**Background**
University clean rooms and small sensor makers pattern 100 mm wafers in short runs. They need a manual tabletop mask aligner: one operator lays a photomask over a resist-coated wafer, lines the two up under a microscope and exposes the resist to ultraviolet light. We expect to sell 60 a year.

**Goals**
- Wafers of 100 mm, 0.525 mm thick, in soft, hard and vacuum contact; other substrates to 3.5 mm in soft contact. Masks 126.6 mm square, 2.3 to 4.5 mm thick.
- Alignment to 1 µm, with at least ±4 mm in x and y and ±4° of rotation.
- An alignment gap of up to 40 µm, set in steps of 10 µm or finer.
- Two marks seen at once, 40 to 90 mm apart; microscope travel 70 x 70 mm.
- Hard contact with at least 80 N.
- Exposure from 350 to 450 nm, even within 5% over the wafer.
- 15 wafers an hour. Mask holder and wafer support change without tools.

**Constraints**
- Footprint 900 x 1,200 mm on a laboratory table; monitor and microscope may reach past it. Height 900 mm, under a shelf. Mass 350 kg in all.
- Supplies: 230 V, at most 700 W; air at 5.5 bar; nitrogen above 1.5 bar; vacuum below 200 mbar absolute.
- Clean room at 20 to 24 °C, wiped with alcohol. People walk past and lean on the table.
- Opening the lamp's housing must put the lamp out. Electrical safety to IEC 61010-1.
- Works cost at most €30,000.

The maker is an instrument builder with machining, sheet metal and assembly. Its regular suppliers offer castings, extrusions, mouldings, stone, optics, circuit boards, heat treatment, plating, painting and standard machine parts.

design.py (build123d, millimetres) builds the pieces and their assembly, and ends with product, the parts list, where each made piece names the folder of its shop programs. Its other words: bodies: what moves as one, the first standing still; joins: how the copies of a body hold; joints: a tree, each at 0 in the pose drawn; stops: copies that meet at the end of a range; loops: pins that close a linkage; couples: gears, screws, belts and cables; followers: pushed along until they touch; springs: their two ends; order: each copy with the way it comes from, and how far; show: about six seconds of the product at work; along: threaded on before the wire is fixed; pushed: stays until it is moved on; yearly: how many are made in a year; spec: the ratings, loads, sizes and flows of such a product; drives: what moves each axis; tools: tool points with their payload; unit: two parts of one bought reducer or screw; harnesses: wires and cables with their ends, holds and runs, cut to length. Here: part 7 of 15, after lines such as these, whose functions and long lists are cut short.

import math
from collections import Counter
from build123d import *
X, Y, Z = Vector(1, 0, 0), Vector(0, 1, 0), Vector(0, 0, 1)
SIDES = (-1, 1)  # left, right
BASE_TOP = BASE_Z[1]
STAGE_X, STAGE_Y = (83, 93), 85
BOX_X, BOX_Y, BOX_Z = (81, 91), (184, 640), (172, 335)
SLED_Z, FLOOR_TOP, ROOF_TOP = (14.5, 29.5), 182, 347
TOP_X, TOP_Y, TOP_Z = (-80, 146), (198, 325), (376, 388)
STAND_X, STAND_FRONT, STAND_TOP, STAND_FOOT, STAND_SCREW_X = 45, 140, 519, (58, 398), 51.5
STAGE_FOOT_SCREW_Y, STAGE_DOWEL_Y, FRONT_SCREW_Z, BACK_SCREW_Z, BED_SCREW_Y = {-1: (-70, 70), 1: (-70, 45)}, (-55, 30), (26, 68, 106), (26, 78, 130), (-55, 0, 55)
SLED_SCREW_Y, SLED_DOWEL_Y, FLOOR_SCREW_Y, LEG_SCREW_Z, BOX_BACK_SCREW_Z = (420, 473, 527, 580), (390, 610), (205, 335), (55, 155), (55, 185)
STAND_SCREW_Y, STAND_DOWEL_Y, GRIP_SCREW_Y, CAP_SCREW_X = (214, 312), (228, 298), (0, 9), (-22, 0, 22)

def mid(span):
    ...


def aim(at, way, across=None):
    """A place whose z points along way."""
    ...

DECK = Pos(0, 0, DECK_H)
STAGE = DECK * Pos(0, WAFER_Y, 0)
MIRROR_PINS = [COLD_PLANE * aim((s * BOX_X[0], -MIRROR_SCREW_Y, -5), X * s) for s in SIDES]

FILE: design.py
# Dowels: the piece they are pressed into, the piece they locate, and their seats on the joint face
DOWELS = {"Base plate": ("Stage right", [STAGE * Pos(mid(STAGE_X), y, BASE_TOP) for y in STAGE_DOWEL_Y]),
          **{name: ("Sled", [DECK * aim((s * BOX_X[0], y, mid(SLED_Z)), -X * s) for y in SLED_DOWEL_Y]) for s, name in zip(SIDES, ("Optics left", "Optics right"))},
          "Cold mirror plate": (None, MIRROR_PINS), "Manipulator plate": ("Stand", [DECK * Pos(s * STAND_SCREW_X, y, TOP_Z[1]) for s, y in zip(SIDES, STAND_DOWEL_Y)])}
